Laboratories and small dispensing lines carry liquid and air in soft tube, and must join it to needles, stopcocks, syringe filters and manifolds. They need a straight male Luer lock to 1/8 inch barb fitting. The tube is pushed on once and stays. The Luer end is made and undone by fingers, often gloved and wet, sometimes daily. Fittings sit close together on manifolds and hang from light needles. They are flushed with water, 70% ethanol or dilute bleach, and may be steamed at 121 °C, disconnected and unloaded. Hand loads come at room temperature.

We make fluid ware. We extrude, injection mould, weld and assemble plastics and have our own toolroom; suppliers turn metal, mould rubber, die-cut, print and sterilise. Our toolroom forms plastic threads with a pitch of at most 0.3 of their diameter.

| Item | Target or limit |
|---|---|
| Volume | 1,000,000 a year |
| Cost | 6 US cents, bagged, with tooling share |
| Length; width | 25 mm; 12 mm at most |
| Mass | 0.5 g at most |
| Passage | 2.2 mm at least, no steps |
| Luer cone (ISO 80369-7) | 6% taper, 7.5 mm long or more, 2.1 mm or more past the lock; bore 2.9 mm at most; tip 3.925–3.990 mm if rigid, 3.925–4.027 mm if semi-rigid |
| Lock thread (same standard) | Right-hand, two starts, lead 5 mm, root 8.0 ±0.1 mm, crests 7.0 ±0.2 mm |
| Female hub | Socket mouth 4.270–4.315 mm, 6% taper; outside 6.73 mm at most; two lugs 7.78 mm across (7.83 at most), 3.5 mm wide, 1.2 mm thick |
| Tube | Bore 3.175 mm; goes on with 60 N at most, holds 20 N at least |
| Must survive | 50 N pull on the tube; 5 N sideways at the barb's tip |
| Locking torque | 120 N·mm |
| Line | 3 bar, −13 to 66 °C (below 0 °C with ethanol or air) |

## Design

**What the hands and the line ask**

Pressure is the small load. At 3 bar a thin plastic wall sees about 1 MPa. The hands set the strength: 50 N along the tube, 5 N across the barb's tip, and 120 N·mm at the lock. The Luer end is fixed by the standard. My freedom lies in the barb, the grip, the passage and how the thing is made. Heights below count from the Luer tip.

**1. One body, without a spinning nut**

A loose lock nut would spare the user from twisting the tube. It would also mean two million mouldings and a million assemblies a year, against a 6 cent aim. I make cone, collar, stem and barb one piece. The price is that the tube turns with the collar, about 0.6 turn while locking, so the user twists it back first.

**2. Medical polypropylene**

The piece holds about 0.42 cm³. In brass that is over 3.5 g, and in polycarbonate 0.50 g, right on the limit. Polypropylene at 0.905 g/cm³ gives 0.38 g. It stands water, ethanol, dilute bleach and unloaded steam at 121 °C. It stays natural and unfilled. Being semi-rigid, it also earns the wider cone band: 0.102 mm, which moulding can just hold, against 0.065 mm for rigid cones. I take yield as 32 MPa at room temperature.

**3. A cone that wedges before the hub reaches the floor**

The tip is 3.976 ±0.051 mm with a 6% taper. The smallest socket on the largest cone wedges at (4.270 − 4.027)/0.06 = 4.05 mm. The largest socket on the smallest cone wedges at 6.5 mm. The collar's floor lies at 8.0 mm, and its 0.3 mm corner leaves 7.7 mm free, so the hub seats on the taper and not on the floor. The cone stands 2.2 mm past the rim and centres the hub before the lugs meet the thread.

**4. A lock thread at the toolroom's limit**

The standard's pitch is 2.5 mm on an 8.0 mm root, a ratio of 0.3125. Our toolroom stops at 0.3. A larger root would need 2.5/0.3 = 8.33 mm, outside the 8.1 mm limit. I keep the root and cut the pitch to 2.4 mm, so the lead is 4.8 mm. The ridge is 0.8 mm wide at the root, which leaves a 1.6 mm groove there for the lugs.

The ridges start square at the rim, at 2.2 mm. At the shallowest wedge a lug's back stands at 4.05 − 1.2 = 2.85 mm, and the ridge that holds it lies on the rim's side of that. A 45° lead-in to 8.3 mm would leave about 0.52 mm of its root, and a 50 N pull would bend that at 6 × 25 × 0.3/(3.5 × 0.52²) = 48 MPa, past yield. So there is no lead-in; the cone has centred the hub by then. This leaves 0.65 mm, still short of the ridge's 0.8 mm, so it is the lock's weakest case.

The ridges are specified as a formed thread 0.5 mm high. The solid carries only a 0.2 mm trace of each, and the toolmaker grinds the specified form.

**5. Two ribs for wet fingers**

On a smooth 10 mm collar, with glove friction of 0.2, 120 N·mm needs a pinch of 120/(10 × 0.2) = 60 N. Two rounded ribs, 10.9 mm across, let the fingers push instead: 120/(2 × 5.2) = about 12 N each. Wings out to the 12 mm limit would save less than 1 N and use more plastic.

**6. One sharp crest**

The crest is 4.58 mm and stretches the tube's bore by 44%, which concentrates the sealing pressure on a narrow ring. A 3.20 mm pilot, 0.9 mm long, starts the tube almost freely. A cone 4.9 mm long then opens it at about 8° a side. A second barb of this length would make the fitting 26.75 mm long, past the limit, and add another crest to push over.

Behind the crest the stem is 4.2 mm. A stouter stem leaves less edge to bite; this one leaves 0.19 mm a side. The collar's back stops the tube after 11.95 mm.

**7. A flare where the stem would bend**

With 5 N at the barb's tip, a plain 4.2 mm stem would see about 9.5 MPa at its foot. Flaring it to 5.1 mm over the last 3 mm halves that; the stem's worst place is then the top of the flare, at about 7 MPa. The flare also stretches the tube's end, so the last part of the push is the hardest.

**8. A passage drawn from both ends**

A 2.9 mm bore throughout would leave the pilot a wall of only 0.15 mm. At 2.47 mm the wall is 0.365 mm, which an easy-flowing grade can fill. The bore is parallel for 7 mm from the barb, then opens at 0.5° a side to 2.71 mm at the Luer tip. One taper through the full length would leave 0.57 mm of wall at that tip; this leaves 0.63 mm.

**9. A mould whose seams cross neither seal**

At this volume the fitting is injection moulded in 8 to 16 cavities.

- **Barb:** an unsplit insert drawn along the axis, parted at the crest, so no seam crosses the cone.
- **Stem and shoulder:** two side slides. The shoulder falls outward by 1° so that they come free.
- **Collar and ribs:** an unsplit plate with 0.5° of draft. Its grooves stop the piece turning with the core.
- **Thread:** stripping it off would stretch the 7.0 mm crests over an 8.0 mm core, 14%. The core unscrews instead. The pocket narrows inward at 0.5° and the ridges run out into its floor.
- **Luer cone:** a polished hollow in the same core, cut small and lapped to size after the first shots.
- **Bore:** a short pin in the barb insert, and a long drafted pin on the core, centred in its end.
- **Ejection:** a sleeve with a 0.5 mm wall pushes on the rim's flat, which is 0.66 mm wide.
- **Gate:** at the top of one rib, on the parting, away from both seals.

**Bought parts**

None. The hub, the tube and any tube clamp belong to the user.

**From mould to line**

1. The slides open and the barb insert lifts.
2. The core unscrews three turns, 14.4 mm, which also draws the 13.95 mm pin.
3. The sleeve strips the piece and the runner is cut.
4. Samples are gauged on the cone and leak tested; the lot is counted and bagged.
5. The user pushes the tube to the collar, twists it back, enters the cone and locks clockwise, seen from the barb.

**Check against the brief**

The model does not yet have the changes called for below before release: it still has the 4.8 mm lead and the cone's full band.

- **Volume:** met. Eight cavities at an estimated 12 s need 125,000 shots, about 420 hours a year.
- **Cost:** not costed. One piece, no assembly and 0.38 g of polypropylene serve it, but material, machine time, gauging, bagging and the tooling share must be priced against the 6 cents before release.
- **Length and width:** met, 20.95 and 10.9 mm.
- **Mass:** met, 0.38 g.
- **Passage:** met on size, 2.47 mm at the narrowest. It is drawn without a step; the joint where the two pins meet is to be checked on mouldings.
- **Luer cone:** met on length and bore: 7.7 mm clear, 2.2 mm past the collar, bore 2.71 mm. The tip is specified at 3.925 to 4.027 mm, which leaves moulding almost no margin, so every cavity is to be gauged.
- **Lock thread:** root met at 7.95 to 8.05 mm, crests at 6.95 to 7.05 mm; hand and starts met. Lead missed: 4.8 mm against 5. Two lugs should follow it, but a fully threaded hub runs slightly out of step. Before release the core must be cut at 5 mm, by an outside toolmaker, since even the largest root gives 2.5/8.1 = 0.309, past our toolroom's limit; the price is still to be quoted.
- **Female hub:** diameters clear. At the tight end of the thread, 0.12 mm remains on the diameter over the largest lugs and 0.22 mm over the largest hub. The lugs' axial room in the groove is tight, and is to be tested with real hubs.
- **Tube push:** to be tested. I estimate 16 N at the crest and 47 N at the collar.
- **Tube hold:** to be tested. Friction alone should give about 23 N on soft tube, a thin margin.
- **50 N pull:** missed at the shallowest wedge, by the 30 MPa below; otherwise to be tested at the thread. The stem sees 50/8.9 = 5.6 MPa. The crest's back sees 50/2.6 = 19 MPa if it takes everything. The floor bends at about 6 × 50 × 0.73/16 = 14 MPa. A full ridge under a 3.5 mm lug bends at about 6 × 25 × 0.3/(3.5 × 0.8²) = 20 MPa, before any preload from tightening; at the shallowest wedge the ridge is cut short by the rim and sees more. 0.65 mm of its root is left there, and 6 × 25 × 0.3/(3.5 × 0.65²) = 30 MPa leaves less than 2 MPa below yield for that preload. Before release the cone's upper limit must come down until a whole ridge backs the lug, to 4.270 − 0.06 × (2.2 + 0.8 + 1.2) = 4.018 mm. That band is 0.093 mm wide; whether moulding can hold it is to be found by trial, and it may cost rejects.
- **5 N sideways:** to be tested with the lock tight. Bending alone is worst in the Luer cone at the socket's mouth: 5 × 16.9/6.5 = 13 MPa. About 8 N would bring it near 0.65 of yield, and the standard cone sets that limit.
- **Locking torque:** finger force is reasonable at 12 N; sealing and holding at 120 N·mm are to be tested. Wear from daily locking isn't shown either: the buyer must say how many lockings a fitting has to last, and the test must repeat them.
- **Line:** wall stress at 3 bar is 0.3 × 1.235/0.365 = 1.0 MPa at the barb's nose. Leak-tightness from −13 to 66 °C is to be tested.
- **Cleaning and steam:** the material suits them; cone size after steaming is to be tested.

design.py (build123d, millimetres) builds the pieces and their assembly, and ends with product, the parts list, where each made piece names the folder of its shop programs. Its other words: bodies: what moves as one, the first standing still; order: each copy with the way it comes from, and how far; stands: false if it is held, hung or bolted down; yearly: how many are made in a year; spec: the ratings, loads, sizes and flows of such a product; tolerances: datums, sizes and fits that matter, by piece.

FILE: design.py
"""Male Luer lock to 1/8 inch hose barb: one polypropylene moulding."""
from math import radians, tan

from build123d import *


HEIGHT = 20.95  # all heights count from the Luer tip
DRAFT = 0.5  # collar, ribs, thread and bore

# Barb for tube of 1/8 inch bore
BARB_TIP_D = 3.2
BARB_CREST_D = 4.58
BARB_LENGTH = 5.8
PILOT_LENGTH = 0.9
NOSE_R = 0.25
NECK_R = 0.05  # corner behind the crest
STEM_D = 4.2  # as stout as the crest allows: 0.19 a side is left to bite the tube
FLARE_D = 5.1
FLARE_LENGTH = 3.0

# Male cone, ISO 80369-7
LUER_TIP_D = 3.976
LUER_BAND = [-0.051, 0.051]  # the standard's limits for semi-rigid plastics such as PP: it wedges 4.05 to 6.5 in, short of the floor
LUER_TAPER = 0.06  # on the diameter
LUER_LENGTH = 8.0  # to the collar's floor
LUER_NOSE = 2.2  # past the collar's rim
LUER_TIP_R = 0.15

# Collar and its grip ribs
COLLAR_D = 10.0  # at the shoulder, as is the ribs' span; both narrow toward the rim
COLLAR_LENGTH = 6.8
SHOULDER_DRAFT = 1  # falls outward, so that the slides come free at once
SHOULDER_R = 0.4
RIM_R = 0.25
INSIDE_R = 0.3  # corners on both sides of the floor
RIB_COUNT = 2
RIB_SPAN = 10.9
RIB_D = 1.3
RIB_SETBACK = 0.1  # from the shoulder and from the rim
RIB_TOP_R = 0.5
RIB_FOOT_R = 0.3

# Lock thread for the lugs of an ISO 80369-7 hub: right hand, two starts, formed by a core that unscrews
THREAD_ROOT_D = 8.0  # half way down the pocket: 8.05 at the rim and 7.95 at the floor, within 7.9 to 8.1
THREAD_CREST_D = 7.0  # drafted likewise, within 6.8 to 7.2
THREAD_PITCH = 2.4  # the standard's is 2.5, but the mould forms 0.3 of the diameter at most
THREAD_STARTS = 2
RIDGE_WIDTH = 0.8  # at the root; leaves the lugs a groove of 1.6, as a 0.9 ridge does at the standard's pitch
FLANK_ANGLE = 25
# A formed thread is listed (LOCK_THREAD) and not drawn; as this one shows through the wall, a low trace marks each ridge
TRACE_HEIGHT = 0.2
TRACE_SLOPE = 30
FRONT_RIDGE_Z = 4.1  # where the lowest ridge passes the front

# Bore
BORE_D = 2.47
BORE_LAND = 7  # parallel through the barb; from there it opens to the Luer tip, where over 0.6 of wall is left

SHOULDER_Z = LUER_NOSE + COLLAR_LENGTH
CREST_Z = HEIGHT - BARB_LENGTH
LEAD = THREAD_PITCH * THREAD_STARTS
LUER_ROOT_D = LUER_TIP_D + LUER_TAPER * LUER_LENGTH
TAPER = 2 * tan(radians(DRAFT))  # on the diameter
LAND_Z = HEIGHT - BORE_LAND
LUER_BORE_D = BORE_D + TAPER * LAND_Z
RIM_D = COLLAR_D - TAPER * COLLAR_LENGTH
SHOULDER_FALL = (COLLAR_D - FLARE_D) / 2 * tan(radians(SHOULDER_DRAFT))


def half_section(*corners):
    """Draws half of a round section from corners (diameter, height) or (diameter, height, fillet radius)."""
    with BuildSketch(Plane.XZ) as section:
        Polygon(*[(d / 2, z) for d, z, *_ in corners], align=None)
        for d, z, radius in (c for c in corners if len(c) == 3):
            fillet(section.vertices().sort_by_distance((d / 2, z, 0))[0], radius)
    return section.sketch


def grip_rib():
    foot, top = LUER_NOSE + RIB_SETBACK, SHOULDER_Z - RIB_SETBACK
    with BuildPart() as rib:
        revolve(half_section((0, foot), (RIB_D - TAPER * (top - foot), foot, RIB_FOOT_R), (RIB_D, top, RIB_TOP_R), (0, top)), Axis.Z)
    return rib.part


def root_d(z):
    """The thread's root diameter at a height."""
    return THREAD_ROOT_D - TAPER * (z - (LUER_NOSE + LUER_LENGTH) / 2)


def ridge_trace():
    """The path of one start of the thread: two turns, from below the rim to beyond the floor."""
    z = FRONT_RIDGE_Z - LEAD
    sunk = 0.2  # into the collar's wall
    width = RIDGE_WIDTH + 2 * sunk / tan(radians(TRACE_SLOPE))
    with BuildPart() as ridge:
        with BuildLine() as helix:
            Helix(LEAD, 2 * LEAD, root_d(z) / 2, center=(0, 0, z), cone_angle=-DRAFT)
        with BuildSketch(Plane.XZ):
            with Locations((root_d(z) / 2 + sunk, z)):
                Trapezoid(width, TRACE_HEIGHT + sunk, TRACE_SLOPE, rotation=90, align=(Align.CENTER, Align.MIN))
        sweep(path=helix.line, is_frenet=True)
    return ridge.part


def hub_pocket():
    """The threaded room for the female hub. It narrows inward and the ridges run out into its floor, so that its core can unscrew."""
    with BuildPart() as pocket:
        revolve(half_section((0, 0), (root_d(0), 0), (root_d(LUER_LENGTH), LUER_LENGTH, INSIDE_R), (0, LUER_LENGTH)), Axis.Z)
        with PolarLocations(0, THREAD_STARTS, start_angle=-90):
            add(ridge_trace(), mode=Mode.SUBTRACT)
    return pocket.part


def make_fitting():
    with BuildPart() as fitting:
        # Collar, stem and barb
        revolve(half_section(
            (0, LUER_NOSE),
            (RIM_D, LUER_NOSE, RIM_R),
            (COLLAR_D, SHOULDER_Z - SHOULDER_FALL, SHOULDER_R),
            (FLARE_D, SHOULDER_Z, INSIDE_R),
            (STEM_D, SHOULDER_Z + FLARE_LENGTH),
            (STEM_D, CREST_Z, NECK_R),
            (BARB_CREST_D, CREST_Z),
            (BARB_TIP_D, HEIGHT - PILOT_LENGTH),
            (BARB_TIP_D, HEIGHT, NOSE_R),
            (0, HEIGHT),
        ), Axis.Z)
        with PolarLocations((RIB_SPAN - RIB_D) / 2, RIB_COUNT):
            add(grip_rib())

        # Threaded pocket, without a lead-in: that would cut the ridge behind a lug that wedges early
        add(hub_pocket(), mode=Mode.SUBTRACT)

        # Luer cone
        revolve(half_section((0, 0), (LUER_TIP_D, 0, LUER_TIP_R), (LUER_ROOT_D, LUER_LENGTH), (0, LUER_LENGTH)), Axis.Z)
        fillet(fitting.edges().filter_by(GeomType.CIRCLE).sort_by_distance((LUER_ROOT_D / 2, 0, LUER_LENGTH))[0], INSIDE_R)

        # Bore
        revolve(half_section((0, 0), (LUER_BORE_D, 0), (BORE_D, LAND_Z), (BORE_D, HEIGHT), (0, HEIGHT)), Axis.Z, mode=Mode.SUBTRACT)
    return fitting.part


if __name__ == "__main__":
    assembly = Compound(children=[
        Location((0, 0, 0)) * make_fitting(),  # Fitting-1
    ])

# The thread as the core forms it: two trapezoid ridges 0.5 high, whose crests reach 0.39 a side behind lugs of 7.78
LOCK_THREAD = {"male": False, "d": THREAD_ROOT_D, "crest_d": THREAD_CREST_D, "pitch": THREAD_PITCH, "starts": THREAD_STARTS,
               "ridge": RIDGE_WIDTH, "flank": FLANK_ANGLE, "from": [0, 0, LUER_NOSE], "to": [0, 0, LUER_LENGTH]}
GRIP = {"grip": "Fitting-1", "at": [RIB_SPAN / 2, 0, LUER_NOSE + COLLAR_LENGTH / 2]}
GAUGE_Z = 0.75  # where the standard measures the cone
TUBE_TRAVEL = HEIGHT - SHOULDER_Z
LOCK_TURN = 225  # degrees from the lugs' first touch to the seated cone
TUBE_PUSH = 47  # newtons, to seat the tube
TUBE_PULL = 50  # newtons, to pull it off; this also covers the 35 that the lock must bear
SERVICE_C = [-13, 66]
AUTOCLAVE_C = 121

product = {
    "name": "Male Luer lock to 1/8 inch hose barb fitting",
    "yearly": 1000000,
    "pieces": {"Fitting": {"folder": "fitting", "material": "PP medical", "threads": [LOCK_THREAD],
                           "finish": "clear"}},  # milky and translucent
    "bodies": {"fitting": ["Fitting-1"]},
    "order": [{"put": ["Fitting-1"]}],
    "stands": False,  # it hangs on the female Luer and the tube, which are not supplied
    "tolerances": {"Fitting": {
        "datums": [[(LUER_BORE_D + LUER_TIP_D) / 4, 0, 0]],
        "features": [{"at": [(LUER_TIP_D + LUER_TAPER * GAUGE_Z) / 2, 0, GAUGE_Z], "size": LUER_BAND, "ra": 0.4},
                     {"at": [0, (root_d(LUER_NOSE) + RIM_D) / 4, LUER_NOSE], "place": 0.1}]}},
    "spec": {
        "size": [RIB_SPAN, COLLAR_D, HEIGHT],
        "grams": 0.38,
        "mates": [["Fitting-1", "luer male lock"]],
        "wetted": ["Fitting-1"],
        "meets": ["water", "ethanol", "bleach", "autoclave"],
        "range_c": [SERVICE_C[0], AUTOCLAVE_C],
        "celsius": SERVICE_C,
        "autoclave": {"celsius": AUTOCLAVE_C, "state": "unscrewed, tube off, open at both ends"},
        "bar": 3,
        "flows": [{"of": "water", "bar": 3, "in": [0, 0, HEIGHT - 0.5], "out": [0, 0, 0.5], "bore": 2.4}],
        "loads": [{"in": "Fitting-1", "bar": 3},
                  {"on": "Fitting-1", "newtons": TUBE_PULL, "way": [0, 0, 1], "at": [BARB_CREST_D / 2, 0, CREST_Z]},
                  {"on": "Fitting-1", "newtons": TUBE_PUSH, "way": [0, 0, -1], "at": [BARB_CREST_D / 2, 0, CREST_Z]}],
        "acts": [
            {"act": "hose on barb", "mate": "hose 1/8 inch", "from": 0, "to": TUBE_TRAVEL, **GRIP, "by": ["hose stretch"],
             "curve": [[0, 0], [PILOT_LENGTH, 1], [BARB_LENGTH, 16], [TUBE_TRAVEL - FLARE_LENGTH, 27], [TUBE_TRAVEL, TUBE_PUSH]],
             "source": "worked for soft tube 1/8 x 1/4 inch, modulus 6 MPa, friction 0.35"},
            {"act": "luer lock", "mate": "luer female lock", "from": 0, "to": LOCK_TURN, **GRIP, "by": ["taper wedge", "thread friction"],
             "curve": [[0, 0], [10, 3], [LOCK_TURN - 45, 5], [LOCK_TURN - 20, 50], [LOCK_TURN, 120]],
             "source": "worked, to the standard's assembly torque"},
            {"act": "luer unlock", "mate": "luer female lock", "from": LOCK_TURN, "to": 0, **GRIP, "by": ["taper wedge", "thread friction"],
             "curve": [[LOCK_TURN, 0], [LOCK_TURN - 3, 80], [LOCK_TURN - 20, 30], [LOCK_TURN - 45, 3], [0, 0]],
             "source": "worked"},
            {"act": "hose off barb", "mate": "hose 1/8 inch", "from": TUBE_TRAVEL, "to": 0, **GRIP, "by": ["hose stretch"],
             "curve": [[TUBE_TRAVEL, 0], [TUBE_TRAVEL - 1, TUBE_PULL], [BARB_LENGTH + 1, 35], [BARB_LENGTH - 1, 5], [0, 0]],
             "source": "peak from another maker's pull-off test, the rest estimated"},
        ],
    },
}
